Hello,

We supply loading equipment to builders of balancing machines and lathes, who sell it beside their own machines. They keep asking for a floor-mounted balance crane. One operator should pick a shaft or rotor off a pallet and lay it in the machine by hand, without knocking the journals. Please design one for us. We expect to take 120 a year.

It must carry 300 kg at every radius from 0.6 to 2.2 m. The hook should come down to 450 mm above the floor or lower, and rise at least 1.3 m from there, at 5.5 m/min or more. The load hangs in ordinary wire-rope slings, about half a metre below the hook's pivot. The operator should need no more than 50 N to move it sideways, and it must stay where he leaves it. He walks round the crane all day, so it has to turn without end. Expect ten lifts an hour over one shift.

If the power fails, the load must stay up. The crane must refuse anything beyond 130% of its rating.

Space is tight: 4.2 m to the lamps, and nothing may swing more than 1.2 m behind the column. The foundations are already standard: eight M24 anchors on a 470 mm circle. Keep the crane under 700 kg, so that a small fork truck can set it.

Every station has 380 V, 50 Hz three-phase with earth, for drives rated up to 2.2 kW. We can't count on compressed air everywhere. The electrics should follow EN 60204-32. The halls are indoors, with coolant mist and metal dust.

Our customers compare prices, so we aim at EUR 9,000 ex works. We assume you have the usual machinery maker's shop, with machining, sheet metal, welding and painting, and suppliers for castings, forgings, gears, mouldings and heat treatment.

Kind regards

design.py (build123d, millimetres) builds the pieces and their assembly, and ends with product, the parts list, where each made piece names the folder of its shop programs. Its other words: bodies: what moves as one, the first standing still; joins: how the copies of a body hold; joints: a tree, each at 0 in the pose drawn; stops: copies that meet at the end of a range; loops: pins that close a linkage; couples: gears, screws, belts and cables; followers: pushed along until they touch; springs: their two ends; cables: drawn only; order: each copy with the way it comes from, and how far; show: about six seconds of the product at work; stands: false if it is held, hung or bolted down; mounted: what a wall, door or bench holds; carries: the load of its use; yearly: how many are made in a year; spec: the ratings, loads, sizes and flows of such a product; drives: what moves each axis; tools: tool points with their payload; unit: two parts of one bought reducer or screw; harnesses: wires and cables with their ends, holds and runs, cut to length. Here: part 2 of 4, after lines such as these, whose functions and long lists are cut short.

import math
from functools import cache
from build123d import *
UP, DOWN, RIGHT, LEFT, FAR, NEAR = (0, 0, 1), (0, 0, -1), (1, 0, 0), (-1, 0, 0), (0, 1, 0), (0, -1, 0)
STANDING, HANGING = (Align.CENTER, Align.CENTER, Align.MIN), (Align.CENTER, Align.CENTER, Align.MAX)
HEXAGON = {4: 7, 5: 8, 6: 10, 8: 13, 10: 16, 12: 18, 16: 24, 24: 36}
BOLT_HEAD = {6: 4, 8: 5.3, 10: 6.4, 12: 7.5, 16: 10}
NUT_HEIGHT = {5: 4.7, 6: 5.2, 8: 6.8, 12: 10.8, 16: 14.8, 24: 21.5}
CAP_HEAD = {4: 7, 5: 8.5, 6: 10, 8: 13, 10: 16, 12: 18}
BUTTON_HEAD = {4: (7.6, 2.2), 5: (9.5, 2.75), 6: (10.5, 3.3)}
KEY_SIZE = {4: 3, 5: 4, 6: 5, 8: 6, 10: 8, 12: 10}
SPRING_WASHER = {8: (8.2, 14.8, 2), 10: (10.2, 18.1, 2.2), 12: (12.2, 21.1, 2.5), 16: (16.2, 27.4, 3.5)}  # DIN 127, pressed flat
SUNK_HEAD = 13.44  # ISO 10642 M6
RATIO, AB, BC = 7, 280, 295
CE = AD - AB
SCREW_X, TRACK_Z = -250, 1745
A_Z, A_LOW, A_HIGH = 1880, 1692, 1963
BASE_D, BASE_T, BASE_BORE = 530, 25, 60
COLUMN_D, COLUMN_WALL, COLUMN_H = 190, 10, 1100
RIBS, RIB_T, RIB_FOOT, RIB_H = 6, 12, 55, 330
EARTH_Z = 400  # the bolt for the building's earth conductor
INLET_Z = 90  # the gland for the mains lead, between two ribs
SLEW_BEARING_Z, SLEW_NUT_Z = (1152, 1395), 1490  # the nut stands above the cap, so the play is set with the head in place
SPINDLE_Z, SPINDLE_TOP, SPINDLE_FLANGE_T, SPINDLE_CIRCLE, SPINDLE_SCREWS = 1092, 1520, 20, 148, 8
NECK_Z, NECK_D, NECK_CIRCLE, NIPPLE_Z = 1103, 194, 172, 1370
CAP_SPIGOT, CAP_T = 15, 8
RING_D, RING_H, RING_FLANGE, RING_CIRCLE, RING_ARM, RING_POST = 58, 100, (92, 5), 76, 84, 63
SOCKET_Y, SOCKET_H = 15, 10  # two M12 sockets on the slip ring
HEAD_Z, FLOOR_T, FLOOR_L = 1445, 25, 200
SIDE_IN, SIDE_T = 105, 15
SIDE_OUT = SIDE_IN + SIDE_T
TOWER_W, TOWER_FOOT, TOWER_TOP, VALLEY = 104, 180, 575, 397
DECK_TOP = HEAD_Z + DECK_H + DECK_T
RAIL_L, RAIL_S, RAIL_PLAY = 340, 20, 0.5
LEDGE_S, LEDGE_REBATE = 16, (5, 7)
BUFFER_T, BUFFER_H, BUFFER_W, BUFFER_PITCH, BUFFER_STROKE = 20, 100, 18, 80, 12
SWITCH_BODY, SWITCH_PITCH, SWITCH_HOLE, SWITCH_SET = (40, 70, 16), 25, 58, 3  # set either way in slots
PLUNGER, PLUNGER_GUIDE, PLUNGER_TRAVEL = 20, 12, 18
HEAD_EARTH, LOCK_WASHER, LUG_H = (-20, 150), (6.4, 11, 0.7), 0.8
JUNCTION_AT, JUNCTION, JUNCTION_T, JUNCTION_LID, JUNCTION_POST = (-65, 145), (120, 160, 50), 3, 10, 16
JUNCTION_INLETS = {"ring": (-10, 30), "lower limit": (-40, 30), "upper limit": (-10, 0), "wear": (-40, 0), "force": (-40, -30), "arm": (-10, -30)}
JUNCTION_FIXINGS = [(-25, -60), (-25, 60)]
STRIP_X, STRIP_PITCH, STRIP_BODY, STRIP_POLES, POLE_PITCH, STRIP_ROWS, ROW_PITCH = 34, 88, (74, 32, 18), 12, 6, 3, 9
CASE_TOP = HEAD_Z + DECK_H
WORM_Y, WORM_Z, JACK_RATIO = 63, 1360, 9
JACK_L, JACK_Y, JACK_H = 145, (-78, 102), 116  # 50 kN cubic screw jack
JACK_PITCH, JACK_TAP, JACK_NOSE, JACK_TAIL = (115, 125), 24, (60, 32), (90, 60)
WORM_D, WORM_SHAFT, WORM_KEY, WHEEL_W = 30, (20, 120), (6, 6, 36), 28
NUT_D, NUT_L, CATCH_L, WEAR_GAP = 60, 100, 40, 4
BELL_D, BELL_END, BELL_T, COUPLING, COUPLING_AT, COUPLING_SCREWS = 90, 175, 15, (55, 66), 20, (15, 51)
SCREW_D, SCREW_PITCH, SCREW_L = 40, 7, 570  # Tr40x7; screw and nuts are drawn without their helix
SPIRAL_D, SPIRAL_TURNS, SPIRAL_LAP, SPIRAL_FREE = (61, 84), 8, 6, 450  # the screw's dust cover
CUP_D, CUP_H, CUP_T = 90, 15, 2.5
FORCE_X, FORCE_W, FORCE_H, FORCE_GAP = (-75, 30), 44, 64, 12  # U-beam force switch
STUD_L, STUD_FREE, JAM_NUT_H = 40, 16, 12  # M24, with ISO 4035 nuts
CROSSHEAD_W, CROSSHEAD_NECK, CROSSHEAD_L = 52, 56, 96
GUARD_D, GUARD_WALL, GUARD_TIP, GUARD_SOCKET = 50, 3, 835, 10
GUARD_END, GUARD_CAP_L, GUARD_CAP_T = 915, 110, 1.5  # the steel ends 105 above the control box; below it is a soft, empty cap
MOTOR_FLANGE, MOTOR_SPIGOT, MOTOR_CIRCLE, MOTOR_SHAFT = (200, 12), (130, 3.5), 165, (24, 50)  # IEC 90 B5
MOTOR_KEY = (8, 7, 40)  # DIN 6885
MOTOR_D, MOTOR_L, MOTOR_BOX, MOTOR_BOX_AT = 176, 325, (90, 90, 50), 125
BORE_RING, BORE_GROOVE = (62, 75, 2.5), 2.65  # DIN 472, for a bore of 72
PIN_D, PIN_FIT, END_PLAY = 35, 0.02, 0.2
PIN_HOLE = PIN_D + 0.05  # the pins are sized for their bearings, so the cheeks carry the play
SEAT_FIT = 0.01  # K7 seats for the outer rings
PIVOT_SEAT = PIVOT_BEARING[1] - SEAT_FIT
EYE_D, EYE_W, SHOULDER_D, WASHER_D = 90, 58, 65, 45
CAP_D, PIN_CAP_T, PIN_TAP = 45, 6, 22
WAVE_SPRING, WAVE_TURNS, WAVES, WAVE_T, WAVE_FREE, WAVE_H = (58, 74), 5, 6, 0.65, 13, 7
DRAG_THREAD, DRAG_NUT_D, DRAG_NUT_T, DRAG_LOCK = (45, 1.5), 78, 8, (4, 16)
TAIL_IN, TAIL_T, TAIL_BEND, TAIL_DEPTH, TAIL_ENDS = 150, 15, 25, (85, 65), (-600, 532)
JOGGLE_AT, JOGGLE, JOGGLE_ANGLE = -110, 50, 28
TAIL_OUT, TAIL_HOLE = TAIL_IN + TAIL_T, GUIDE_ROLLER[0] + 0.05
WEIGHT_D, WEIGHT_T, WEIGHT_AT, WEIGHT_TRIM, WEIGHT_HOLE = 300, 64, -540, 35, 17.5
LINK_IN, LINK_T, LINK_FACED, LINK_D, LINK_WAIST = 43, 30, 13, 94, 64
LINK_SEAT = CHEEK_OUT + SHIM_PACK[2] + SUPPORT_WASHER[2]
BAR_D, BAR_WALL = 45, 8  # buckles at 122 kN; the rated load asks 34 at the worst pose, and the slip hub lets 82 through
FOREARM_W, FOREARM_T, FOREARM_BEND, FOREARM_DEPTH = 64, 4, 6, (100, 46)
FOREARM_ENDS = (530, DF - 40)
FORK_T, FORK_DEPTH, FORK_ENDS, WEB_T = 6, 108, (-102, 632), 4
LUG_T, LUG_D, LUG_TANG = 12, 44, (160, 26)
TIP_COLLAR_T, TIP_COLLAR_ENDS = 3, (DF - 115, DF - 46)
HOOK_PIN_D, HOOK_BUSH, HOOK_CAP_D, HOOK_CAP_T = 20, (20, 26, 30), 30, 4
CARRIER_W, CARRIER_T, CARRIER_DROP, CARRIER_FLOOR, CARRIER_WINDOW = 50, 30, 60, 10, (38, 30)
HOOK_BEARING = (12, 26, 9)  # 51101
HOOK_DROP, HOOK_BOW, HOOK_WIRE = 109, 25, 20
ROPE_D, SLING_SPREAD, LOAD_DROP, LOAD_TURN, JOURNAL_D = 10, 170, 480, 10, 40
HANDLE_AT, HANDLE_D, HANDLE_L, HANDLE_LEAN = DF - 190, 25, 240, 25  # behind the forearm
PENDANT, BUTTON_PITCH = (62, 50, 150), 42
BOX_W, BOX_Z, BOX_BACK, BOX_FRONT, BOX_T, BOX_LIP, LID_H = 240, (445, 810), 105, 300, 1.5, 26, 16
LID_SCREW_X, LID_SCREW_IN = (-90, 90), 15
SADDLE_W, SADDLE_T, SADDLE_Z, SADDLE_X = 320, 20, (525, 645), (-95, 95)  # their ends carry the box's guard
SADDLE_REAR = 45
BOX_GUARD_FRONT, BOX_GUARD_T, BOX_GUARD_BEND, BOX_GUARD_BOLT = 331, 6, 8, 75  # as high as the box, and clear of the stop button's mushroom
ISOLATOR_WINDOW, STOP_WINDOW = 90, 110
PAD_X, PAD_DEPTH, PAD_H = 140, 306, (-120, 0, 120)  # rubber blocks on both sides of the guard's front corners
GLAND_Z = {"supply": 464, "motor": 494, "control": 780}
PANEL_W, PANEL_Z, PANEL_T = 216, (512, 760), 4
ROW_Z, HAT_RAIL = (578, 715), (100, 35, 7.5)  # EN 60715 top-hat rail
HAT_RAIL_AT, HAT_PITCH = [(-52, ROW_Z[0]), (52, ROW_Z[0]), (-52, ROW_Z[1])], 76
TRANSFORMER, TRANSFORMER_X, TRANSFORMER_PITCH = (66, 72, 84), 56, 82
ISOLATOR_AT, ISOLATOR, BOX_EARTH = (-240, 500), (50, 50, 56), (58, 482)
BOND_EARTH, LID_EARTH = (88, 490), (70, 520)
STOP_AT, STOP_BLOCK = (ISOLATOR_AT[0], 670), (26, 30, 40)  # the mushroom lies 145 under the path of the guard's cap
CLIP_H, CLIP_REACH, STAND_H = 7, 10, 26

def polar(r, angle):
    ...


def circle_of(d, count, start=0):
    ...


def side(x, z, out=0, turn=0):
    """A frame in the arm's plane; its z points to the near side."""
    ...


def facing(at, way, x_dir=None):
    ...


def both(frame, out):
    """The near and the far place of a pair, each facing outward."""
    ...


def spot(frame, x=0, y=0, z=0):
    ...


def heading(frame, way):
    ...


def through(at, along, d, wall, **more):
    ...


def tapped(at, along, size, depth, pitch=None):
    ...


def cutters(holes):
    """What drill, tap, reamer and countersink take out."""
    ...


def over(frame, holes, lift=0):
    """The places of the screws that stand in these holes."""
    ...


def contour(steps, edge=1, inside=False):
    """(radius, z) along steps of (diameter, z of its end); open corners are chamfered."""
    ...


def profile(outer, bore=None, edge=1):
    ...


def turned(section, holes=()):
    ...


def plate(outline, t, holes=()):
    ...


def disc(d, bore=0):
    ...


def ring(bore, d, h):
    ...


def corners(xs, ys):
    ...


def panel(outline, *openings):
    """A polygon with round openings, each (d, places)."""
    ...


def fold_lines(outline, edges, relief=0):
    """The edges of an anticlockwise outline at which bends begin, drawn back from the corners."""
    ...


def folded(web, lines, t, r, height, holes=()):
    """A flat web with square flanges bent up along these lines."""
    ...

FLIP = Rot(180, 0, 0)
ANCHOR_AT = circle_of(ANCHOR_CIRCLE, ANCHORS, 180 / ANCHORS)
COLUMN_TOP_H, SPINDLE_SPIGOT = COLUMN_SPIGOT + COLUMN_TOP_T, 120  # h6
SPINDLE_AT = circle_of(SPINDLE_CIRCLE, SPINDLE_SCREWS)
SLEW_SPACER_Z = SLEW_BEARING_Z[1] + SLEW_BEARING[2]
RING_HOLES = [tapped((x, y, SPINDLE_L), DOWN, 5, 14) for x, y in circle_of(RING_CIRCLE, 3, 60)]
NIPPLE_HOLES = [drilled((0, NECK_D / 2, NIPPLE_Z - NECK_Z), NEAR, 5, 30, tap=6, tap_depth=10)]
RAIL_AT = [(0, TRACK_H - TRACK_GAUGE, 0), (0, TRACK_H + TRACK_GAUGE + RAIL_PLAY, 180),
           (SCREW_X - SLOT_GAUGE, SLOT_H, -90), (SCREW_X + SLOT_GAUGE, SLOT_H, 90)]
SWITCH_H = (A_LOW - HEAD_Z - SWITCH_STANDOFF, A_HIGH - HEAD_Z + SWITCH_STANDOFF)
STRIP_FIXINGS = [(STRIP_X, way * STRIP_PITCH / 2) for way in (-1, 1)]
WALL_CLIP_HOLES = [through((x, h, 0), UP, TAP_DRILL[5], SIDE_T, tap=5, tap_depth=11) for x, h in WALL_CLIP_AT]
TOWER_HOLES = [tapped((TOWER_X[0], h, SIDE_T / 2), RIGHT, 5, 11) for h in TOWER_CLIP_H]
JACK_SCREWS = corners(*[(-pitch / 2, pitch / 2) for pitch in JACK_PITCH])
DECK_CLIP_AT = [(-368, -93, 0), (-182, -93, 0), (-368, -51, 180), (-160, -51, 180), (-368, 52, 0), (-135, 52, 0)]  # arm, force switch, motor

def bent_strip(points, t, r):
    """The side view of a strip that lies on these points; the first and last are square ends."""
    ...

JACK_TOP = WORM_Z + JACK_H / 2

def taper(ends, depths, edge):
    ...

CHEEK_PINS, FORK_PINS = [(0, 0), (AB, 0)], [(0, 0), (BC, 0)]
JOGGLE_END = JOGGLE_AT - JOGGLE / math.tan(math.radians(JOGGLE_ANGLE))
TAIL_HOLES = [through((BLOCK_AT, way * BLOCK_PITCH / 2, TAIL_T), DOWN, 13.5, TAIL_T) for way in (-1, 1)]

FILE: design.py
def tail_outline(unfold=0, stock=0):
    """unfold: how much longer the bar is before its joggle is bent."""
    with BuildSketch() as s:
        half = [(TAIL_ENDS[0] - unfold, TAIL_DEPTH[1] / 2), (JOGGLE_AT + 12, TAIL_DEPTH[1] / 2),
                (JOGGLE_AT + 30, TAIL_DEPTH[0] / 2), (TAIL_ENDS[1], TAIL_DEPTH[0] / 2)]
        Polygon(*[(x, -y) for x, y in half], *half[::-1], align=None)
        ends = s.vertices().group_by(Axis.X)
        fillet(ends[0] + ends[-1], 8)
        Circle(TAIL_HOLE / 2 - stock, mode=Mode.SUBTRACT)
        with Locations((WEIGHT_AT - unfold, 0)):  # the weights slide here to trim the balance
            SlotCenterToCenter(2 * WEIGHT_TRIM, 19, mode=Mode.SUBTRACT)
    return s.sketch


def make_tail_bar():
    with BuildPart() as p:
        run = [(TAIL_ENDS[0], JOGGLE), (JOGGLE_END, JOGGLE), (JOGGLE_AT, 0), (TAIL_ENDS[1], 0)]
        extrude(bent_strip(run, TAIL_T, TAIL_BEND), TAIL_DEPTH[0], both=True)
        extrude(tail_outline(), 2 * JOGGLE, both=True, mode=Mode.INTERSECT)
        add(cutters(TAIL_HOLES), mode=Mode.SUBTRACT)
    return p.part


WEIGHT = contour([(WEIGHT_D, WEIGHT_T)], 2), contour([(WEIGHT_HOLE, WEIGHT_T)], 0, True)


def make_counterweight():
    """The four weigh 10 kg more than the empty arm needs, which offsets about half of the pull that its sag gives the rated load."""
    return turned(WEIGHT)


LINK_HOLES = [through((BC / 2 + x, 0, LINK_T), DOWN, 6.6, LINK_T) for x in (-70, 0, 90)]  # hold it on the fixture
SPOT_FACE = DRAG_NUT_D + 4


def short_link_outline(stock=0):
    with BuildSketch() as s:
        with Locations((BC / 2, 0)):
            SlotCenterToCenter(BC, LINK_WAIST)
        Circle(LINK_D / 2)
        fillet(s.vertices().filter_by_position(Axis.X, 1, LINK_D / 2), 40)
        Circle(SHOULDER_D / 2 - stock, mode=Mode.SUBTRACT)
        with Locations((BC, 0)):
            Circle(PIN_D / 2, mode=Mode.PRIVATE if stock else Mode.SUBTRACT)
    return s.sketch


def make_short_link():
    with BuildPart() as p:
        extrude(short_link_outline(), LINK_T)
        with Locations((0, 0, LINK_SEAT - LINK_IN)):
            Cylinder(PIVOT_SEAT / 2, LINK_T, align=STANDING, mode=Mode.SUBTRACT)
        with Locations((BC, 0, LINK_FACED)):  # sets the guide discs' span, whatever the plate's thickness
            Cylinder(SPOT_FACE / 2, LINK_T, align=STANDING, mode=Mode.SUBTRACT)
        chamfer([w.edge() for face in p.faces().filter_by(Plane.XY).sort_by(Axis.Z)[-2:] for w in face.inner_wires()], 0.5)
        add(cutters(LINK_HOLES), mode=Mode.SUBTRACT)
    return p.part


BAR_START = 38
BAR_HOLES = [through((100, 0, -BAR_D / 2), UP, 4, BAR_WALL)]  # vents the pipe for welding


def make_lower_bar():
    with BuildPart() as p:
        with BuildSketch(Plane.YZ.offset(BAR_START)):
            add(disc(BAR_D, BAR_D - 2 * BAR_WALL))
        extrude(amount=CE - 2 * BAR_START)
        with Locations((0, 0), (CE, 0)):  # coped to the eyes
            Cylinder(EYE_D / 2, EYE_W, mode=Mode.SUBTRACT)
        add(cutters(BAR_HOLES), mode=Mode.SUBTRACT)
    return p.part


# Forearm

def forearm_sheet():
    outline = taper(FOREARM_ENDS, FOREARM_DEPTH, FOREARM_BEND + FOREARM_T)
    return panel(outline), fold_lines(outline, (0, 2)), FOREARM_T, FOREARM_BEND, FOREARM_W / 2


FOREARM_HOLES = [through((x, 0, 0), UP, 5.5, FOREARM_T) for x in (700, 1020, 1340, 1660)]


def make_near_forearm_half():
    return folded(*forearm_sheet())


def make_far_forearm_half():
    return folded(*forearm_sheet(), FOREARM_HOLES)


def forearm_depth(x):
    return FOREARM_DEPTH[0] + (FOREARM_DEPTH[1] - FOREARM_DEPTH[0]) * (x - FOREARM_ENDS[0]) / (FOREARM_ENDS[1] - FOREARM_ENDS[0])


def tip_collar_sheet():
    r = FOREARM_BEND + FOREARM_T
    outline = taper(TIP_COLLAR_ENDS, [forearm_depth(x) + 1 for x in TIP_COLLAR_ENDS], r)
    return panel(outline), fold_lines(outline, (0, 2)), TIP_COLLAR_T, r, FOREARM_W / 2 + TIP_COLLAR_T


def make_tip_collar():
    """One half of the band that closes round the forearm's tip."""
    return folded(*tip_collar_sheet())


FORK_HOLES = [tapped((190, 20, 0), UP, 5, FORK_T + 2)]


def fork_cheek_outline(stock=0):
    with BuildSketch() as s:
        Polygon(*corners(FORK_ENDS, (-FORK_DEPTH / 2, FORK_DEPTH / 2)), align=None)
        fillet(s.vertices().group_by(Axis.X)[0], 28)
        with Locations(*FORK_PINS):
            Circle(PIN_HOLE / 2 - stock, mode=Mode.SUBTRACT)
    return s.sketch


def make_near_fork_cheek():
    return plate(fork_cheek_outline(), FORK_T)


def make_far_fork_cheek():
    return plate(fork_cheek_outline(), FORK_T, FORK_HOLES)


def fork_web_outline():
    return panel(corners((FORK_ENDS[0] + 30, FORK_ENDS[1]), (-FOREARM_W / 2, FOREARM_W / 2)))


def make_fork_web():
    return plate(fork_web_outline(), WEB_T)


LUG_HOLES = [through((0, 0, LUG_T), DOWN, HOOK_PIN_D - 0.5, LUG_T, ream=HOOK_PIN_D)]


def tip_lug_outline():
    with BuildSketch() as s:
        Circle(LUG_D / 2)
        Rectangle(*LUG_TANG, align=(Align.MAX, Align.CENTER))
        fillet(s.vertices().filter_by_position(Axis.X, -LUG_D / 2, -1), 25)
    return s.sketch


def make_tip_lug():
    """Its tang is welded all round into the open half, before the forearm is closed."""
    return plate(tip_lug_outline(), LUG_T, LUG_HOLES)


CORD_IN = 22
HANDLE_HOLES = [through((HANDLE_D / 2, 0, HANDLE_L - CORD_IN), LEFT, 4, HANDLE_D), tapped((0, 0, HANDLE_L), DOWN, 5, 11)]


def make_steering_handle():
    """The operator steers reach and slew by it, and it holds the pendant outside the sling's swivel."""
    with BuildPart() as p:
        extrude(disc(HANDLE_D), HANDLE_L, both=True)
        split(bisect_by=Plane.XY.rotated((HANDLE_LEAN, 0, 0)))
        add(cutters(HANDLE_HOLES), mode=Mode.SUBTRACT)
    return p.part


HOOK_SEAT = CARRIER_FLOOR - CARRIER_DROP
CARRIER_HOLES = [through((0, -CARRIER_DROP, 0), FAR, 12.2, CARRIER_FLOOR)]


def hook_carrier_outline():
    with BuildSketch() as s:
        Circle(CARRIER_W / 2)
        Rectangle(CARRIER_W, CARRIER_DROP, align=(Align.CENTER, Align.MAX))
        fillet(s.vertices().group_by(Axis.Y)[0], 10)
        Circle((HOOK_BUSH[1] - SEAT_FIT) / 2, mode=Mode.SUBTRACT)
        with Locations((0, HOOK_SEAT + CARRIER_WINDOW[1] / 2)):
            RectangleRounded(*CARRIER_WINDOW, 5.5, mode=Mode.SUBTRACT)
    return s.sketch


def make_hook_carrier():
    with BuildPart() as p:
        extrude(hook_carrier_outline(), CARRIER_T / 2, both=True)
        add(cutters(CARRIER_HOLES), mode=Mode.SUBTRACT)
    return p.part


# Control box; heights count from its middle

BOX_MID, BOX_H, BOX_DEEP = sum(BOX_Z) / 2, BOX_Z[1] - BOX_Z[0], BOX_FRONT - BOX_BACK
BOX_FIXINGS = [(x, z - BOX_MID) for z in SADDLE_Z for x in SADDLE_X]
LID_SCREWS = [(x, way * (BOX_H / 2 - LID_SCREW_IN)) for way in (-1, 1) for x in LID_SCREW_X]
BUTTON_HOLES = [through((-BOX_W / 2, z - BOX_MID, -y - BOX_BACK), RIGHT, 22.5, BOX_T) for y, z in (ISOLATOR_AT, STOP_AT)]
CLINCH_HOLES = [through((x, BOX_DEEP, LID_SCREW_IN), NEAR, 6.4, BOX_T) for x in LID_SCREW_X]


def box_sheet():
    outline = corners((2 * BOX_T - BOX_W / 2, BOX_W / 2 - 2 * BOX_T), (-BOX_H / 2, BOX_H / 2))
    web = panel(outline, (6.6, BOX_FIXINGS + [(x, z - BOX_MID) for x, z in (BOX_EARTH, BOND_EARTH)]),
                (24, [(0, z - BOX_MID) for z in GLAND_Z.values()]))
    return web, fold_lines(outline, (1, 3)), BOX_T, BOX_T, BOX_DEEP


def box_end_sheet():
    half, corner = BOX_W / 2 - BOX_T, 2 * BOX_T
    outline = [(corner - half, BOX_T), (half - corner, BOX_T), (half, BOX_T + corner), (half, BOX_DEEP - corner),
               (-half, BOX_DEEP - corner), (-half, BOX_T + corner)]
    return panel(outline), fold_lines(outline, [3]), BOX_T, BOX_T, BOX_LIP


def box_lid_sheet():
    x, y = BOX_W / 2 + 0.5, BOX_H / 2 + 0.5
    outline = corners((-x, x), (-y, y))
    return panel(outline, (5.5, LID_SCREWS)), fold_lines(outline, range(4), BOX_T), BOX_T, BOX_T, LID_H


def make_box_body():
    return folded(*box_sheet(), BUTTON_HOLES)


def make_box_end():
    return folded(*box_end_sheet(), CLINCH_HOLES)


def make_box_lid():
    return folded(*box_lid_sheet())


HAT_HOLES = [tapped((x + way * HAT_PITCH / 2, z - BOX_MID, PANEL_T), DOWN, 4, PANEL_T + 2) for x, z in HAT_RAIL_AT for way in (-1, 1)]
TRANSFORMER_HOLES = [tapped((TRANSFORMER_X + way * TRANSFORMER_PITCH / 2, ROW_Z[1] - BOX_MID, PANEL_T), DOWN, 4, PANEL_T + 2) for way in (-1, 1)]


def mounting_plate_outline():
    return panel(corners((-PANEL_W / 2, PANEL_W / 2), [z - BOX_MID for z in PANEL_Z]), (6.6, BOX_FIXINGS))


def make_mounting_plate():
    return plate(mounting_plate_outline(), PANEL_T, HAT_HOLES + TRANSFORMER_HOLES)


BOX_GUARD_OUT = SADDLE_W / 2 + BOX_GUARD_T
BOX_GUARD_HOLES = [through((way * BOX_GUARD_OUT, z - BOX_MID, BOX_GUARD_BOLT), (-way, 0, 0), 11, BOX_GUARD_T) for way in (-1, 1) for z in SADDLE_Z]
WINDOW_HOLES = [through((-BOX_GUARD_OUT, z - BOX_MID, -y), RIGHT, d, BOX_GUARD_T)
                for d, (y, z) in ((ISOLATOR_WINDOW, ISOLATOR_AT), (STOP_WINDOW, STOP_AT))]
PAD_SCREW_H = [h + way * BUFFER_PITCH / 2 for h in PAD_H for way in (-1, 1)]
PAD_HOLES = ([through((way * PAD_X, h, BOX_GUARD_FRONT - BOX_GUARD_T), UP, 6.6, BOX_GUARD_T) for way in (-1, 1) for h in PAD_SCREW_H]
             + [through((way * SADDLE_W / 2, h, PAD_DEPTH), (way, 0, 0), 6.6, BOX_GUARD_T) for way in (-1, 1) for h in PAD_SCREW_H])


def make_box_guard():
    """Keeps a swinging load off the control box; its bolts draw its sides onto the saddles' ends. z is the depth from the column's axis."""
    x = BOX_GUARD_OUT
    with BuildPart() as p:
        extrude(bent_strip([(x, SADDLE_REAR), (x, BOX_GUARD_FRONT), (-x, BOX_GUARD_FRONT), (-x, SADDLE_REAR)], BOX_GUARD_T, BOX_GUARD_BEND),
                BOX_H / 2, both=True)
        add(cutters(BOX_GUARD_HOLES + WINDOW_HOLES + PAD_HOLES), mode=Mode.SUBTRACT)
    return p.part


# Bought: fasteners

def hexagon(across, z=0):
    with BuildSketch(Plane.XY.offset(z)) as s:
        RegularPolygon(across / 2, 6, major_radius=False)
    return s.sketch


def hex_head(across, h, bore=0):
    with BuildPart() as p:
        extrude(hexagon(across), h)
        add(turned(profile([(1.2 * across, h)], edge=0.11 * across)), mode=Mode.INTERSECT)
        if bore:
            Hole(bore / 2)
    return p.part


def shank(size, length):
    with BuildPart() as p:
        Cylinder(size / 2, length, align=HANGING)
        chamfer(p.edges().sort_by(Axis.Z)[0], min(0.6, 0.12 * size))
    return p.part


@cache
def make_bolt(size, length):
    with BuildPart() as p:
        add(hex_head(HEXAGON[size], BOLT_HEAD[size]))
        add(shank(size, length))
    return p.part


@cache
def make_cap_screw(size, length):
    with BuildPart() as p:
        Cylinder(CAP_HEAD[size] / 2, size, align=STANDING)
        chamfer(p.edges().sort_by(Axis.Z)[-1], size / 10)
        extrude(hexagon(KEY_SIZE[size], size), -0.55 * size, mode=Mode.SUBTRACT)
        add(shank(size, length))
    return p.part


@cache
def make_button_screw(size, length):
    d, h = BUTTON_HEAD[size]
    with BuildPart() as p:
        Cylinder(d / 2, h, align=STANDING)
        fillet(p.edges().sort_by(Axis.Z)[-1], 0.8 * h)
        extrude(hexagon(0.62 * size, h), -0.6 * h, mode=Mode.SUBTRACT)
        add(shank(size, length))
    return p.part


@cache
def make_sunk_screw(size, length):
    with BuildPart() as p:
        Cone(size / 2, SUNK_HEAD / 2, (SUNK_HEAD - size) / 2, align=HANGING)
        add(shank(size, length))
        extrude(hexagon(4), -2.5, mode=Mode.SUBTRACT)
    return p.part


def make_set_screw(size, length):
    with BuildPart() as p:
        add(shank(size, length))
        extrude(hexagon(size / 2), -0.6 * size, mode=Mode.SUBTRACT)
    return p.part


@cache
def make_nut(size):
    return hex_head(HEXAGON[size], NUT_HEIGHT[size], size)


@cache
def make_dowel(d, length):
    return turned(profile([(d, length)], edge=d / 10))


@cache
def make_split_ring(bore, d, h):
    """A spring washer, retaining ring or spring pin, as it sits when fitted."""
    with BuildPart() as p:
        extrude(disc(d, bore), h)
        Box(d, d / 12, h, align=(Align.MIN, Align.CENTER, Align.MIN), mode=Mode.SUBTRACT)
    return p.part


def make_weld_stud():
    return turned(profile([(6, 16)], edge=0.3))


def make_clinch_nut():
    with BuildPart() as p:
        extrude(disc(8.7, 5), 2)
        extrude(disc(6.4, 5), -0.9)
    return p.part


def make_locknut(bore, d, h):
    with BuildPart() as p:
        extrude(disc(d, bore), h)
        chamfer(p.faces().sort_by(Axis.Z)[0].outer_wire().edges(), 5)
        with PolarLocations(d / 2, 4):
            Box(8, 10, h, align=STANDING, mode=Mode.SUBTRACT)
    return p.part


def make_nipple():
    with BuildPart() as p:
        add(hex_head(7, 4))
        add(shank(6, 6))
        Cylinder(2.2, 8, align=STANDING)
        with Locations((0, 0, 8)):
            Sphere(3.2)
    return p.part


# Bought: bearings and seals; the rolling elements and shields count as part of the outer ring

def bearing_rings(bore, d, w, lean=0, inset=0):
    """lean: the cone of a tapered bearing, whose inner ring is thickest at z = 0; inset: how much narrower the outer ring is on each side."""
    land = bore / 2 + (d - bore) * (0.25 if lean else 0.3 if inset else 0.16)
    race = [(land + lean * (1 - 2 * f) - sink, f * w) for f, sink in ((0, 0), (0.25, 0), (0.3, 2), (0.7, 2), (0.75, 0), (1, 0))]
    tread = [(r, z + inset) for r, z in contour([(d, w - 2 * inset)], 0.6)]
    return (turned((race, contour([(bore, w)], 0.6, True))),
            turned((tread, [(r + 0.02, min(max(z, inset), w - inset)) for r, z in race])))


def make_lip_seal(bore, d, w):
    r, rim = (bore - 0.6) / 2, (d + 0.3) / 2  # lip and rubber rim are drawn free
    return turned(([(rim, 0), (rim, w)], [(rim - 2, 0), (rim - 2, w - 2), (r + 3, w - 2), (r + 3, 2), (r, 2), (r, 4), (r + 1, w)]))


def make_wave_spring():
    """Crest to crest, nearly at its fitted height; its turns are closed rings here"""
    turn_h, wave = (WAVE_H + 0.3) / WAVE_TURNS, 360 / WAVES
    lifts = (0, 0, 0.5, 1, 1, 0.5, 0)
    with BuildPart() as one_wave:
        for k, lift in enumerate(lifts):
            with BuildSketch(Plane.XZ.rotated((0, 0, k * wave / (len(lifts) - 1)))):
                with Locations((sum(WAVE_SPRING) / 4, WAVE_T / 2 + lift * (turn_h - WAVE_T))):
                    Rectangle((WAVE_SPRING[1] - WAVE_SPRING[0]) / 2, WAVE_T)
        loft(ruled=True)
    with BuildPart() as p:
        for k in range(WAVE_TURNS):
            with Locations((0, 0, k * turn_h)), PolarLocations(0, WAVES, k * wave / 2):
                add(one_wave.part)
    return p.part


# Bought: drive. The jack's parts count from the middle of its wheel; their teeth and bearings aren't drawn

WHEEL_R, NUT_END = WORM_Y - WORM_D / 2, -NUT_L / 2 - WEAR_GAP - CATCH_L
MOTOR_AT = circle_of(MOTOR_CIRCLE, 4, 45)
MOTOR_ON_JACK = facing((-BELL_END, WORM_Y, 0), RIGHT, FAR)
WEAR_SWITCH = (50, 30, 30)
WEAR_LEAD = (WEAR_SWITCH[0] / 2, -JACK_TAIL[0] / 2 - 10, -(JACK_H + JACK_TAIL[1]) / 2)


def key_top(shaft, key):
    """How far a DIN 6885 key stands from its shaft's axis."""
    return shaft / 2 + (key[1] - 1) / 2


def shaft_key(shaft, key, z):
    with BuildPart() as p:
        with BuildSketch(Plane(origin=(key_top(shaft, key), 0, z), x_dir=UP, z_dir=LEFT)):
            SlotOverall(key[2], key[0] - 0.04)
        extrude(amount=key[1])
    return p.part


def worm_core(gap):
    with BuildPart() as p:
        Cylinder(WORM_D / 2 + gap, JACK_L - 25 + 2 * gap)
        Cylinder(WORM_SHAFT[0] / 2 - 0.01 + gap, WORM_SHAFT[1], align=HANGING)
    return p.part


def make_worm():
    with BuildPart() as p:
        add(worm_core(0))
        chamfer(p.edges().sort_by(Axis.Z)[0], 1)
        add(shaft_key(WORM_SHAFT[0], WORM_KEY, 4 + WORM_KEY[2] / 2 - WORM_SHAFT[1]))
    return p.part


def make_worm_wheel():
    """Throated bronze wheel; its hub is the lift nut."""
    with BuildPart() as p:
        Cylinder(WHEEL_R + 5, WHEEL_W)
        Torus(WORM_Y, WORM_D / 2 + 0.2, mode=Mode.SUBTRACT)
        Cylinder(NUT_D / 2, NUT_L)
        with Locations((0, 0, -NUT_L / 2)):  # drives the catch nut's dogs
            Box(NUT_D, 12, 2 * WEAR_GAP, align=STANDING, mode=Mode.SUBTRACT)
        Hole(SCREW_D / 2)
    return p.part


def make_catch_nut():
    """Floats on the screw and is turned by its dogs. As the wheel's thread wears, it closes on the hub and trips the wear switch."""
    with BuildPart() as p:
        Cylinder(NUT_D / 2, CATCH_L, align=STANDING)
        Box(NUT_D - 4, 12, CATCH_L + 2 * WEAR_GAP, align=STANDING)
        Hole(SCREW_D / 2)
    return p.part


def make_lift_screw():
    """Keyed against turning inside the jack, so its stud carries no torque."""
    with BuildPart() as p:
        Cylinder(SCREW_D / 2, SCREW_L, align=HANGING)
        Cylinder(12, STUD_L, align=STANDING)
        ends = p.edges().filter_by(GeomType.CIRCLE).sort_by(Axis.Z)
        chamfer([ends[0], ends[-1]], 2)
    return p.part


def make_jack_housing():
    with BuildPart() as p:
        with Locations((0, sum(JACK_Y) / 2)):
            Box(JACK_L, JACK_Y[1] - JACK_Y[0], JACK_H)
        fillet(p.edges().filter_by(Axis.Z), 6)
        Cylinder(JACK_NOSE[0] / 2, JACK_H / 2 + JACK_NOSE[1], align=STANDING)
        Cylinder(JACK_TAIL[0] / 2, JACK_H / 2 + JACK_TAIL[1], align=HANGING)
        with Locations((0, *WEAR_LEAD[1:])):
            Box(*WEAR_SWITCH)
        with Locations(*[facing((-30, JACK_Y[1], z), FAR) for z in (42, 0, -42)]):  # vented filler, sight glass and drain
            add(hex_head(19, 8))
        with Locations(facing((30, JACK_Y[1], 42), FAR)):  # greases the thread
            add(make_nipple())
        with Locations(MOTOR_ON_JACK):
            Cylinder(MOTOR_FLANGE[0] / 2, BELL_T, align=STANDING)
            Cylinder(BELL_D / 2, BELL_END - JACK_L / 2 + 5, align=STANDING)
            Cylinder(MOTOR_SPIGOT[0] / 2, MOTOR_SPIGOT[1] + 0.5, align=STANDING, mode=Mode.SUBTRACT)
            Cylinder(BELL_D / 2 - 10, BELL_END - JACK_L / 2, align=STANDING, mode=Mode.SUBTRACT)
            with Locations(*MOTOR_AT):
                Cylinder(5, BELL_T, align=STANDING, mode=Mode.SUBTRACT)
            with Locations(*[facing((0, 0, COUPLING_AT + z), RIGHT) for z in COUPLING_SCREWS]):  # for the coupling's set screws
                Cylinder(5, BELL_D / 2, align=STANDING, mode=Mode.SUBTRACT)
            with Locations((0, 0, BELL_END)):
                add(worm_core(0.05), mode=Mode.SUBTRACT)
        Cylinder(WHEEL_R + 8, WHEEL_W + 20, mode=Mode.SUBTRACT)  # oil bath
        Cylinder(NUT_D / 2 + 0.05, NUT_L / 2 + 0.05, align=STANDING, mode=Mode.SUBTRACT)
        Cylinder(NUT_D / 2 + 0.05, 0.05 - NUT_END, align=HANGING, mode=Mode.SUBTRACT)
        Cylinder(SCREW_D / 2 + 0.1, 3 * JACK_H, mode=Mode.SUBTRACT)
        with Locations((0, 0, -JACK_H / 2 - JACK_TAIL[1])):
            Cylinder(GUARD_D / 2 + 0.3, GUARD_SOCKET + 2, align=STANDING, mode=Mode.SUBTRACT)
        with Locations(*[(x, y, JACK_H / 2) for x, y in JACK_SCREWS]):
            Cylinder(6, JACK_TAP, align=HANGING, mode=Mode.SUBTRACT)
    return p.part


COUPLING_HUBS = list(zip(COUPLING_SCREWS, (MOTOR_SHAFT[0], WORM_SHAFT[0]), (MOTOR_KEY, WORM_KEY)))


def make_coupling():
    """Hubs, spider and slip linings as one"""
    d, length = COUPLING
    with BuildPart() as p:
        Cylinder(d / 2, length, align=STANDING)
        chamfer(p.edges().filter_by(GeomType.CIRCLE), 1)
        for start, (screw, shaft, key) in zip((0, length / 2), COUPLING_HUBS):
            with Locations((0, 0, start)):
                Cylinder(shaft / 2, length / 2, align=STANDING, mode=Mode.SUBTRACT)
                Box(key_top(shaft, key) + 0.3, key[0], length / 2, align=(Align.MIN, Align.CENTER, Align.MIN), mode=Mode.SUBTRACT)
            with Locations(facing((0, 0, screw), RIGHT)):
                Cylinder(3, d / 2, align=STANDING, mode=Mode.SUBTRACT)
    return p.part


FORCE_Z = A_Z - CROSSHEAD_L - STUD_FREE - FORCE_H
SCREW_TOP = FORCE_Z - STUD_FREE
FORCE_BOX = (60, 20, 44)
FORCE_LEAD = (-FORCE_BOX[0], (FORCE_W + FORCE_BOX[1]) / 2, FORCE_H / 2)


def make_force_switch():
    """A steel U that the screw's pull opens a little; the box holds an amplifier for each of its two gauges, and three relays."""
    with BuildPart() as p:
        with BuildSketch(Plane.XZ) as s:
            Polygon(*corners(FORCE_X, (0, FORCE_H)), align=None)
            fillet(s.vertices().group_by(Axis.X)[0], FORCE_H / 2 - 2)
            with Locations((FORCE_X[1], FORCE_H / 2)):
                SlotCenterToCenter(2 * (FORCE_X[1] - FORCE_X[0]) - FORCE_H, FORCE_GAP, mode=Mode.SUBTRACT)
        extrude(amount=FORCE_W / 2, both=True)
        Cylinder(12, FORCE_H / 2, align=STANDING, mode=Mode.SUBTRACT)
        with Locations((0, 0, FORCE_H)):
            Cylinder(12, STUD_L, align=STANDING)
        chamfer(p.edges().sort_by(Axis.Z)[-1], 2)
        with Locations(FORCE_LEAD):
            Box(*FORCE_BOX, align=(Align.MIN, Align.CENTER, Align.CENTER))
    return p.part


SPIRAL_TOP = FORCE_Z - JAM_NUT_H - CUP_T


def make_screw_cover():
    """A telescoping spiral of spring strip, wide end up to shed dirt; its turns are closed rings here"""
    length = SPIRAL_TOP - JACK_TOP
    step, rise = (SPIRAL_D[1] - SPIRAL_D[0]) / SPIRAL_TURNS, (length - SPIRAL_LAP) / SPIRAL_TURNS
    with BuildPart() as p:
        for k in range(SPIRAL_TURNS):
            with Locations((0, 0, k * rise)):
                add(ring(SPIRAL_D[0] + k * step, SPIRAL_D[0] + (k + 1) * step, rise + SPIRAL_LAP))
    return p.part


def make_cover_cup():
    with BuildPart() as p:
        extrude(disc(CUP_D, 24.5), CUP_T)
        extrude(disc(CUP_D, CUP_D - 2 * CUP_T), CUP_T - CUP_H)
    return p.part


MOTOR_GLAND = (0, 108, MOTOR_BOX[1] / 2 + 22 - MOTOR_BOX_AT)


def make_motor():
    """Flange face at z = 0, shaft along +z, terminal box toward +y."""
    with BuildPart() as p:
        Cylinder(MOTOR_FLANGE[0] / 2, MOTOR_FLANGE[1], align=HANGING)
        extrude(disc(MOTOR_SPIGOT[0] - 0.04, 60), MOTOR_SPIGOT[1])
        Cylinder(62, 60, align=HANGING)
        with BuildSketch(Plane.XY.offset(-55)):  # finned stator
            Circle(71)
            with PolarLocations(MOTOR_D / 2 - 10, 28):
                Rectangle(20, 4)
        extrude(amount=-175)
        with Locations((0, 0, -230)):  # cowl over brake and fan
            Cylinder(MOTOR_D / 2, MOTOR_L - 230, align=HANGING)
        fillet(p.edges().sort_by(Axis.Z)[0], 40)
        with BuildSketch(Plane.XY.offset(-MOTOR_L)):
            with PolarLocations(32, 16):
                SlotOverall(28, 5)
        extrude(amount=3, mode=Mode.SUBTRACT)
        with BuildSketch(Plane(origin=(0, 60, -MOTOR_BOX_AT), z_dir=FAR)):
            RectangleRounded(*MOTOR_BOX[:2], 10)
        extrude(amount=MOTOR_BOX[2] + 20)
        fillet(p.faces().sort_by(Axis.Y)[-1].edges(), 5)
        with Locations(facing(MOTOR_GLAND, DOWN)):
            Cylinder(11, 30, align=STANDING)
        with Locations(*MOTOR_AT):
            Cylinder(6, MOTOR_FLANGE[1], align=HANGING, mode=Mode.SUBTRACT)
        add(motor_core(0.05), mode=Mode.SUBTRACT)
    return p.part


def motor_core(gap):
    with BuildPart() as p:
        Cylinder(12.5 + gap, 300 + gap, align=HANGING)
        with Locations((0, 0, -142)):
            Cylinder(40 + 6 * gap, 120 + 6 * gap)
    return p.part


def make_motor_rotor():
    with BuildPart() as p:
        add(motor_core(0))
        Cylinder(MOTOR_SHAFT[0] / 2 - 0.01, MOTOR_SHAFT[1], align=STANDING)
        chamfer(p.edges().sort_by(Axis.Z)[-1], 1)
        add(shaft_key(MOTOR_SHAFT[0], MOTOR_KEY, MOTOR_SHAFT[1] / 2))
    return p.part


def make_guard_cap():
    """Catches the screw's grease, and folds aside if it meets a hand on the control box; it is drawn unstretched."""
    bore = GUARD_D - 1
    with BuildPart() as p:
        Cylinder(bore / 2 + GUARD_CAP_T, GUARD_CAP_L, align=STANDING)
        fillet(p.edges().sort_by(Axis.Z)[0], 4)
        offset(amount=-GUARD_CAP_T, openings=p.faces().sort_by(Axis.Z)[-1])
    return p.part


def make_buffer():
    with BuildPart() as p:
        Box(BUFFER_T, BUFFER_H, BUFFER_W, align=STANDING)
        fillet(p.edges().filter_by(Axis.Z), 3)
        with GridLocations(0, BUFFER_PITCH, 1, 2):
            Hole(3)
    return p.part

# Bought: hook and sling; heights count from F

HOOK_NUT_Z, LOCK_PIN = HOOK_SEAT + HOOK_BEARING[2], (3, 18)


def make_hook_nut():
    with BuildPart() as p:
        add(make_nut(12))
        with Locations((0, 0, NUT_HEIGHT[12] / 2)):
            Cylinder(LOCK_PIN[0] / 2, 2 * LOCK_PIN[1], rotation=(90, 0, 0), mode=Mode.SUBTRACT)
    return p.part


def make_hook():
    neck = 16
    rise = math.sqrt((neck + HOOK_BOW) ** 2 - neck**2)
    meet = math.degrees(math.atan2(rise, neck))
    with BuildPart() as p:
        with BuildLine(Plane.YZ):
            CenterArc((-neck, rise - HOOK_DROP), neck, 0, -meet)
            CenterArc((0, -HOOK_DROP), HOOK_BOW, 180 - meet, 200 + meet)
        with BuildSketch(Plane.XY.offset(rise - HOOK_DROP)):
            Circle(HOOK_WIRE / 2)
        sweep()
        y, z = polar(HOOK_BOW, 20)
        with Locations(Pos(0, y, z - HOOK_DROP) * Rot(20, 0, 0)):
            Cone(HOOK_WIRE / 2, 3, 10, align=STANDING)
        with Locations((0, 0, -CARRIER_DROP - 0.5)):
            Cone(HOOK_WIRE / 2 + 0.5, 12, 13, align=HANGING)
            Cylinder(HOOK_BEARING[0] / 2, 36, align=STANDING)
        with Locations(Pos(0, 8, -CARRIER_DROP - 7) * Rot(25, 0, 0)):  # latch
            Box(8, 2, 31, align=HANGING)
        with Locations((0, 0, HOOK_NUT_Z + NUT_HEIGHT[12] / 2)):
            Cylinder(LOCK_PIN[0] / 2, LOCK_PIN[1], rotation=(90, 0, 0), mode=Mode.SUBTRACT)
    return p.part


def make_sling():
    bend, eye = (HOOK_WIRE + ROPE_D) / 2, (JOURNAL_D + ROPE_D) / 2
    top, foot = Vector(0, -HOOK_DROP - HOOK_BOW), Vector(SLING_SPREAD, eye + ROPE_D - LOAD_DROP)
    leg = foot - top
    x, z = polar(bend, math.degrees(math.atan2(leg.Y, leg.X) + math.acos(bend / leg.length)))
    with BuildPart() as p:
        with BuildLine(Plane.XZ):
            first = Line((foot.X, foot.Y), (x, top.Y + z))
            ThreePointArc((x, top.Y + z), (0, top.Y + bend), (-x, top.Y + z))
            Line((-x, top.Y + z), (-foot.X, foot.Y))
        with BuildSketch(Plane(origin=first @ 0, z_dir=first % 0)):
            Circle(ROPE_D / 2)
        sweep()
        for x in (-SLING_SPREAD, SLING_SPREAD):
            with Locations((x, 0, -LOAD_DROP)):
                Torus(eye, ROPE_D / 2, rotation=(0, 90, 0))
            with Locations((x, 0, eye + 1 - LOAD_DROP)):  # ferrule
                Box(16, 16, 18, align=STANDING)
    return p.part


# Bought: electrics

def make_slip_ring_core():
    with BuildPart() as p:
        Cylinder(RING_FLANGE[0] / 2, RING_FLANGE[1], align=STANDING)
        with Locations(*[h["at"][:2] for h in RING_HOLES]):
            Hole(2.75)
        Cylinder(15, RING_H - 10, align=STANDING)
    return p.part


RING_FOOT = HEAD_Z + FLOOR_T + CAP_T - SPINDLE_TOP


def make_slip_ring_case():
    with BuildPart() as p:
        with Locations((0, 0, RING_FLANGE[1] + 0.2)):
            Cylinder(RING_D / 2, RING_H - RING_FLANGE[1] - 0.2, align=STANDING)
        with Locations((RING_ARM / 2, 0, 14)):  # torque arm
            Box(RING_ARM, 14, 4, align=STANDING)
        with Locations((RING_ARM, 0, RING_FOOT)):
            Cylinder(8, RING_POST, align=STANDING)
            Hole(3.3)
        with Locations((0, -SOCKET_Y, RING_H), (0, SOCKET_Y, RING_H)):
            Cylinder(6, SOCKET_H, align=STANDING)
        Cylinder(15.05, RING_H - 9.8, align=STANDING, mode=Mode.SUBTRACT)
    return p.part


def make_limit_switch():
    """The plunger leaves at y = 0, toward +y."""
    with BuildPart() as p:
        Box(*SWITCH_BODY, align=(Align.CENTER, Align.MAX, Align.MIN))
        fillet(p.edges().filter_by(Axis.Z), 3)
        with BuildSketch():
            with Locations(*[(way * SWITCH_PITCH / 2, -SWITCH_HOLE) for way in (-1, 1)]):
                SlotCenterToCenter(2 * SWITCH_SET, 4.5, rotation=90)
        extrude(amount=SWITCH_BODY[2], mode=Mode.SUBTRACT)
        with Locations(facing((0, 0, SWITCH_BODY[2] / 2), NEAR)):
            Cylinder(5.05, PLUNGER_GUIDE + PLUNGER_TRAVEL, align=STANDING, mode=Mode.SUBTRACT)
    return p.part


def make_plunger():
    return turned(profile([(10, PLUNGER + PLUNGER_GUIDE)]))


def make_terminal_strip():
    """Each pole takes three wires, from above."""
    with BuildPart() as p:
        Box(STRIP_PITCH + 12, STRIP_BODY[1], 4, align=STANDING)
        Box(*STRIP_BODY, align=STANDING)
        with GridLocations(STRIP_PITCH, 0, 2, 1):
            Hole(2.25)
        with Locations((0, 0, STRIP_BODY[2])), GridLocations(POLE_PITCH, ROW_PITCH, STRIP_POLES, STRIP_ROWS):
            Hole(1.5, 10)
    return p.part


JUNCTION_SCREWS = corners(*[(-(size - JUNCTION_POST) / 2, (size - JUNCTION_POST) / 2) for size in JUNCTION[:2]])


def junction_tray(depth, screw_hole, *openings):
    """Base or lid, with a post in each corner; the floor is at z = 0 and the open side below it."""
    with BuildPart() as p:
        with BuildSketch():
            RectangleRounded(*JUNCTION[:2], 6)
        extrude(amount=-depth)
        with BuildSketch(Plane.XY.offset(-JUNCTION_T)):
            Rectangle(*[size - 2 * JUNCTION_T for size in JUNCTION[:2]])
            with Locations(*JUNCTION_SCREWS):
                RectangleRounded(JUNCTION_POST, JUNCTION_POST, 5, mode=Mode.SUBTRACT)
        extrude(amount=-depth, mode=Mode.SUBTRACT)
        for d, places in ((screw_hole, JUNCTION_SCREWS), *openings):
            with Locations(*places):
                Hole(d / 2)
    return p.part


def make_junction_box():
    """Its back is bedded in sealant on the head's far side; the cables come through that plate, in glands."""
    return junction_tray(JUNCTION[2], 4, (16, JUNCTION_INLETS.values()), (4.5, JUNCTION_FIXINGS + STRIP_FIXINGS))


def make_junction_lid():
    """Without its gasket"""
    return junction_tray(JUNCTION_LID, 4.5)


def make_hat_rail():
    length, w, h = HAT_RAIL
    with BuildPart() as p:
        with BuildSketch(Plane.YZ):
            half = [(13.5, 0), (13.5, h - 1), (w / 2, h - 1), (w / 2, h), (12.5, h), (12.5, 1)]
            Polygon(*half, *[(-y, z) for y, z in half[::-1]], align=None)
        extrude(amount=length / 2, both=True)
        with GridLocations(HAT_PITCH, 0, 2, 1):
            Hole(2.25)
    return p.part


@cache
def make_rail_device(size, poles):
    """Switchgear that clips over the lips of a top-hat rail; z = 0 is the rail's face."""
    w, h, depth = size
    with BuildPart() as p:
        with Locations((0, 0, -3)):
            Box(w, h, depth - 7, align=STANDING)
            Box(w, HAT_RAIL[1] - 1.2, 3, align=STANDING, mode=Mode.SUBTRACT)
        Box(w, HAT_RAIL[1] + 0.1, 1.05, align=HANGING, mode=Mode.SUBTRACT)
        Box(w, h / 2, depth, align=STANDING)
        with Locations((0, 0, depth - 10)), GridLocations(w / poles, 0.75 * h, poles, 2):
            Hole(min(3.5, w / poles / 3), 4)
    return p.part


def make_transformer():
    w, h, depth = TRANSFORMER
    with BuildPart() as p:
        Box(TRANSFORMER_PITCH + 12, h - 20, 2, align=STANDING)
        with GridLocations(TRANSFORMER_PITCH, 0, 2, 1):
            Hole(2.25)
        Box(w, h / 2, depth, align=STANDING)
        with BuildSketch(Plane.XY.offset(14)):
            RectangleRounded(w - 16, h, 8)
        extrude(amount=depth - 24)
    return p.part


def make_isolator():
    """The panel's face is at z = 0, with the handle above it; 22 mm centre fixing."""
    with BuildPart() as p:
        Box(48, 48, 5, align=STANDING)
        Cylinder(18, 12, align=STANDING)
        Box(10, 42, 28, align=STANDING)
        Cylinder(11, 14, align=HANGING)
    return p.part


def make_contact_block(size, wall):
    """Screws onto a 22 mm collar from behind the panel."""
    with BuildPart() as p:
        with Locations((0, 0, -wall)):
            Box(*size, align=HANGING)
        Cylinder(11, 16, align=HANGING, mode=Mode.SUBTRACT)
    return p.part


def make_stop_button():
    with BuildPart() as p:
        Cylinder(14, 20, align=STANDING)
        with Locations((0, 0, 20)):
            Cylinder(20, 16, align=STANDING)
        fillet(p.edges().sort_by(Axis.Z)[-1], 11)
        Cylinder(11, 14, align=HANGING)
    return p.part


def make_pendant():
    """The stop button above UP and DOWN; they face +y, where the operator stands."""
    stop, *buttons = [facing((0, PENDANT[1] / 2, k * BUTTON_PITCH - PENDANT[2] / 2), FAR) for k in (1, 0, -1)]
    with BuildPart() as p:
        Box(*PENDANT, align=HANGING)
        fillet(p.edges(), 12)
        with Locations(stop * Pos(0, 0, -10)):
            add(make_stop_button())
        with Locations(*buttons):
            Cylinder(15, 3, align=STANDING)
            Cylinder(11, 7, align=STANDING)
    return p.part


@cache
def make_gland(size, cable):
    with BuildPart() as p:
        Cylinder(size / 2, 8, align=HANGING)
        extrude(hexagon(size + 3), 3.5)
        Cylinder(size / 2 + 1, 25, align=STANDING)
        fillet(p.edges().sort_by(Axis.Z)[-1], 3)
        extrude(hexagon(size + 3, 8), 11)
        Hole(cable / 2)
    return p.part


@cache
def make_cable_clamp(height, cable):
    """The screw stands at the origin; the cable runs along x, beside it."""
    with BuildPart() as p:
        with Locations((0, CLIP_REACH / 2)):
            Box(14, CLIP_REACH + 12, 4, align=STANDING)
        with BuildSketch(Plane.YZ):
            with Locations((CLIP_REACH + 0.5, height / 2)):
                Rectangle(9, height)
            with Locations((CLIP_REACH + 1, height)):
                Circle(5.75)
        extrude(amount=7, both=True)
        with Locations(facing((0, CLIP_REACH + 1, height), RIGHT)):
            Cylinder(cable / 2, 14, mode=Mode.SUBTRACT)
        Hole(2.75)
    return p.part


# Erection: where each copy stands, on which body, and how it gets there

PLACES, BODIES, JOINS = {}, {}, []


def fit(body, name, *places):
    first = len(PLACES.setdefault(name, []))
    PLACES[name] += places
    names = [f"{name}-{first + k + 1}" for k in range(len(places))]
    BODIES.setdefault(body, []).extend(names)
    return names


def placed(piece, name):
    return [place * piece for place in PLACES[name]]


def place_of(copy):
    name, _, number = copy.rpartition("-")
    return PLACES[name][int(number) - 1]


def join(how, copies, *others):
    JOINS.extend([copy, other, how] for copy in copies for other in others)
    return copies


def put(copies, way=None, travel=60):
    return [{"put": copies, "from": way, "travel": travel} if way else {"put": copies}]


def each(copies, travel=60, way=UP):
    """Every copy comes along its own axis; those that come the same way share a step."""
    ways = {}
    for copy in copies:
        ways.setdefault(tuple(round(v, 6) for v in heading(place_of(copy), way)), []).append(copy)
    return [{"put": names, "from": w, "travel": travel} for w, names in ways.items()]


def pairs(inners, outers, travel=60, way=UP):
    return [step for unit in zip(inners, outers) for step in each(unit, travel, way)]


def group(name, steps, way, travel, **more):
    return [{"group": name, "steps": steps}, {"put": ["@" + name], "from": way, "travel": travel, **more}]


def bearing(name, inner, outer, seat, *places, travel=60, way=UP):
    return pairs(fit(inner, name + " inner", *places), join("press", fit(outer, name + " outer", *places), seat), travel, way)


def eye_bearings(inner, outer, eye, frame):
    middle = frame * Pos(0, 0, -BORE_RING[2] / 2)
    near, far = both(frame, BORE_RING[2] / 2)
    return (each(join("snap", fit(outer, "Bore ring", middle), eye)) + bearing("Pivot bearing", inner, outer, eye, far)
            + each(fit(inner, "Support washer", middle)) + bearing("Pivot bearing", inner, outer, eye, near))


def locked(body, name, size, places, travel=60):
    """Bolts or nuts on spring washers."""
    return (each(fit(body, f"Spring washer M{size}", *places), travel)
            + each(fit(body, name, *[at * Pos(0, 0, SPRING_WASHER[size][2]) for at in places]), travel))


def weld_nuts(body, copy, holes, wall):
    return each(join("weld", fit(body, "Nut M5", *[at * FLIP for at in over(place_of(copy), holes, -wall)]), copy))


def clinch_nuts(body, copy, holes, wall, travel=60):
    return each(join("press", fit(body, "Clinch nut", *[at * FLIP for at in over(place_of(copy), holes, -wall)]), copy), travel)


def capped(body, frame, length):
    return each(fit(body, "Pin cap", *both(frame, length / 2)), 30) + locked(body, "Bolt M10x20", 10, both(frame, length / 2 + PIN_CAP_T), 30)


ANCHOR_PLACES = [Pos(x, y, BASE_T) for x, y in ANCHOR_AT]
COLUMN_EARTH = facing((0, COLUMN_D / 2, EARTH_Z), FAR)
ORDER = (
    put(fit("column", "Base flange", Pos()))
    + each(join("weld", fit("column", "Column tube", Pos(0, 0, BASE_T)), "Base flange-1"))
    + put(join("weld", fit("column", "Base rib", *[Rot(0, 0, k * 360 / RIBS) * side(COLUMN_D / 2, BASE_T, -RIB_T / 2) for k in range(RIBS)]),
               "Base flange-1", "Column tube-1"), UP, 1100)
    + each(join("weld", fit("column", "Column top", Pos(0, 0, COLUMN_H - COLUMN_TOP_H)), "Column tube-1"))
    + put(join("weld", fit("column", "Saddle", *[Pos(0, 0, z - SADDLE_T / 2) for z in SADDLE_Z]), "Column tube-1"), NEAR, 200)
    + each(fit("column", "Anchor", *[at * Pos(0, 0, -BASE_T) for at in ANCHOR_PLACES]))
    + each(fit("column", "Washer M24", *ANCHOR_PLACES))
    + each(fit("column", "Nut M24", *[at * Pos(0, 0, 4) for at in ANCHOR_PLACES]))
    + each(fit("column", "Bolt M8x12", COLUMN_EARTH))
    + each(fit("column", "Power gland", *[facing((0, -COLUMN_D / 2, GLAND_Z[k]), NEAR, RIGHT) for k in ("supply", "motor")],
               facing((0, COLUMN_D / 2, INLET_Z), FAR, RIGHT)))
    + each(fit("column", "Control gland", facing((0, -COLUMN_D / 2, GLAND_Z["control"]), NEAR, RIGHT)))
    + each(fit("column", "Spindle", Pos(0, 0, SPINDLE_Z)))
    + each(fit("column", "Cap screw M12x40", *[Pos(x, y, COLUMN_H + SPINDLE_FLANGE_T) for x, y in SPINDLE_AT]), 400))

ORDER += group("neck", (
    put(fit("head", "Neck", Pos(0, 0, NECK_Z)))
    + bearing("Slew bearing", "column", "head", "Neck-1", Pos(0, 0, SLEW_BEARING_Z[0]), Pos(0, 0, SLEW_SPACER_Z) * FLIP, travel=100, way=DOWN)
    + put(join("press", fit("head", "Slew seal", Pos(0, 0, SLEW_BEARING_Z[0] - 1) * FLIP), "Neck-1"), DOWN)
    + each(fit("head", "Grease nipple", *over(Pos(0, 0, NECK_Z), NIPPLE_HOLES)))), UP, 400)
ORDER += each(fit("column", "Slew spacer", Pos(0, 0, SLEW_SPACER_Z)), 120) + each(fit("column", "Slew locknut", Pos(0, 0, SLEW_NUT_Z)), 80)

NEAR_SIDE, FAR_SIDE, DECK = side(0, HEAD_Z, SIDE_IN), side(0, HEAD_Z, -SIDE_OUT), Pos(0, 0, CASE_TOP)
POST = NEAR_SIDE * Pos(SCREW_X, TOWER_TOP)
SLEW_CAP_AT = Pos(0, 0, HEAD_Z - CAP_SPIGOT)
SIDES = ("Near side-1", "Far side-1")
SWITCHES = [side(SCREW_X, HEAD_Z + h, SIDE_IN, turn) * Rot(0, 180, 0) for h, turn in zip(SWITCH_H, (0, 180))]
JUNCTION_BOX = FAR_SIDE * Pos(JUNCTION_AT)
JUNCTION_TOP = JUNCTION_BOX * Pos(0, 0, -JUNCTION[2] - JUNCTION_LID) * FLIP
HEAD_STRIP = JUNCTION_BOX * Pos(STRIP_X, 0, -JUNCTION_T) * Rot(0, 0, 90) * FLIP
HEAD_STUD = NEAR_SIDE * Pos(HEAD_EARTH) * FLIP
TOWER_CLIPS = [facing(spot(NEAR_SIDE, *h["at"]), LEFT, UP) for h in TOWER_HOLES]
WALL_CLIPS = [facing(spot(NEAR_SIDE, *h["at"]), FAR, LEFT) for h in WALL_CLIP_HOLES]
DECK_CLIPS = [Pos(x, y, DECK_TOP) * Rot(0, 0, turn) for x, y, turn in DECK_CLIP_AT]


def inside_head(x, h, turn, t):
    return [side(x, HEAD_Z + h, 0, turn) * Rot(0, flip, 0) * Pos(0, 0, SIDE_IN - t) for flip in (0, 180)]


def sideways(copies):
    """Lowered between the head's sides, then pushed against one of them."""
    return [{"put": [copy], "path": [heading(place_of(copy), (0, 0, -2 * RAIL_S)), [0, 0, TOWER_TOP]]} for copy in copies]


def clamped(body, name, *places, screw="Button screw M5x12"):
    return each(fit(body, name, *places), 40) + each(fit(body, screw, *[at * Pos(0, 0, 4) for at in places]), 40)


def earth_nuts(body, frame, lugs, travel=220):
    """A toothed washer bites through the paint; the lugs lie between two nuts."""
    return (each(fit(body, "Earth lock washer", frame), travel) + each(fit(body, "Nut M6", frame * Pos(0, 0, LOCK_WASHER[2])), travel)
            + each(fit(body, "Nut M6", frame * Pos(0, 0, LOCK_WASHER[2] + NUT_HEIGHT[6] + lugs * LUG_H)), travel))


LEDGES = [at for (x, h, turn), way in zip(RAIL_AT, (-1, 1)) for at in inside_head(x, h + way * (RAIL_S + LEDGE_S) / 2, turn, LEDGE_S)]
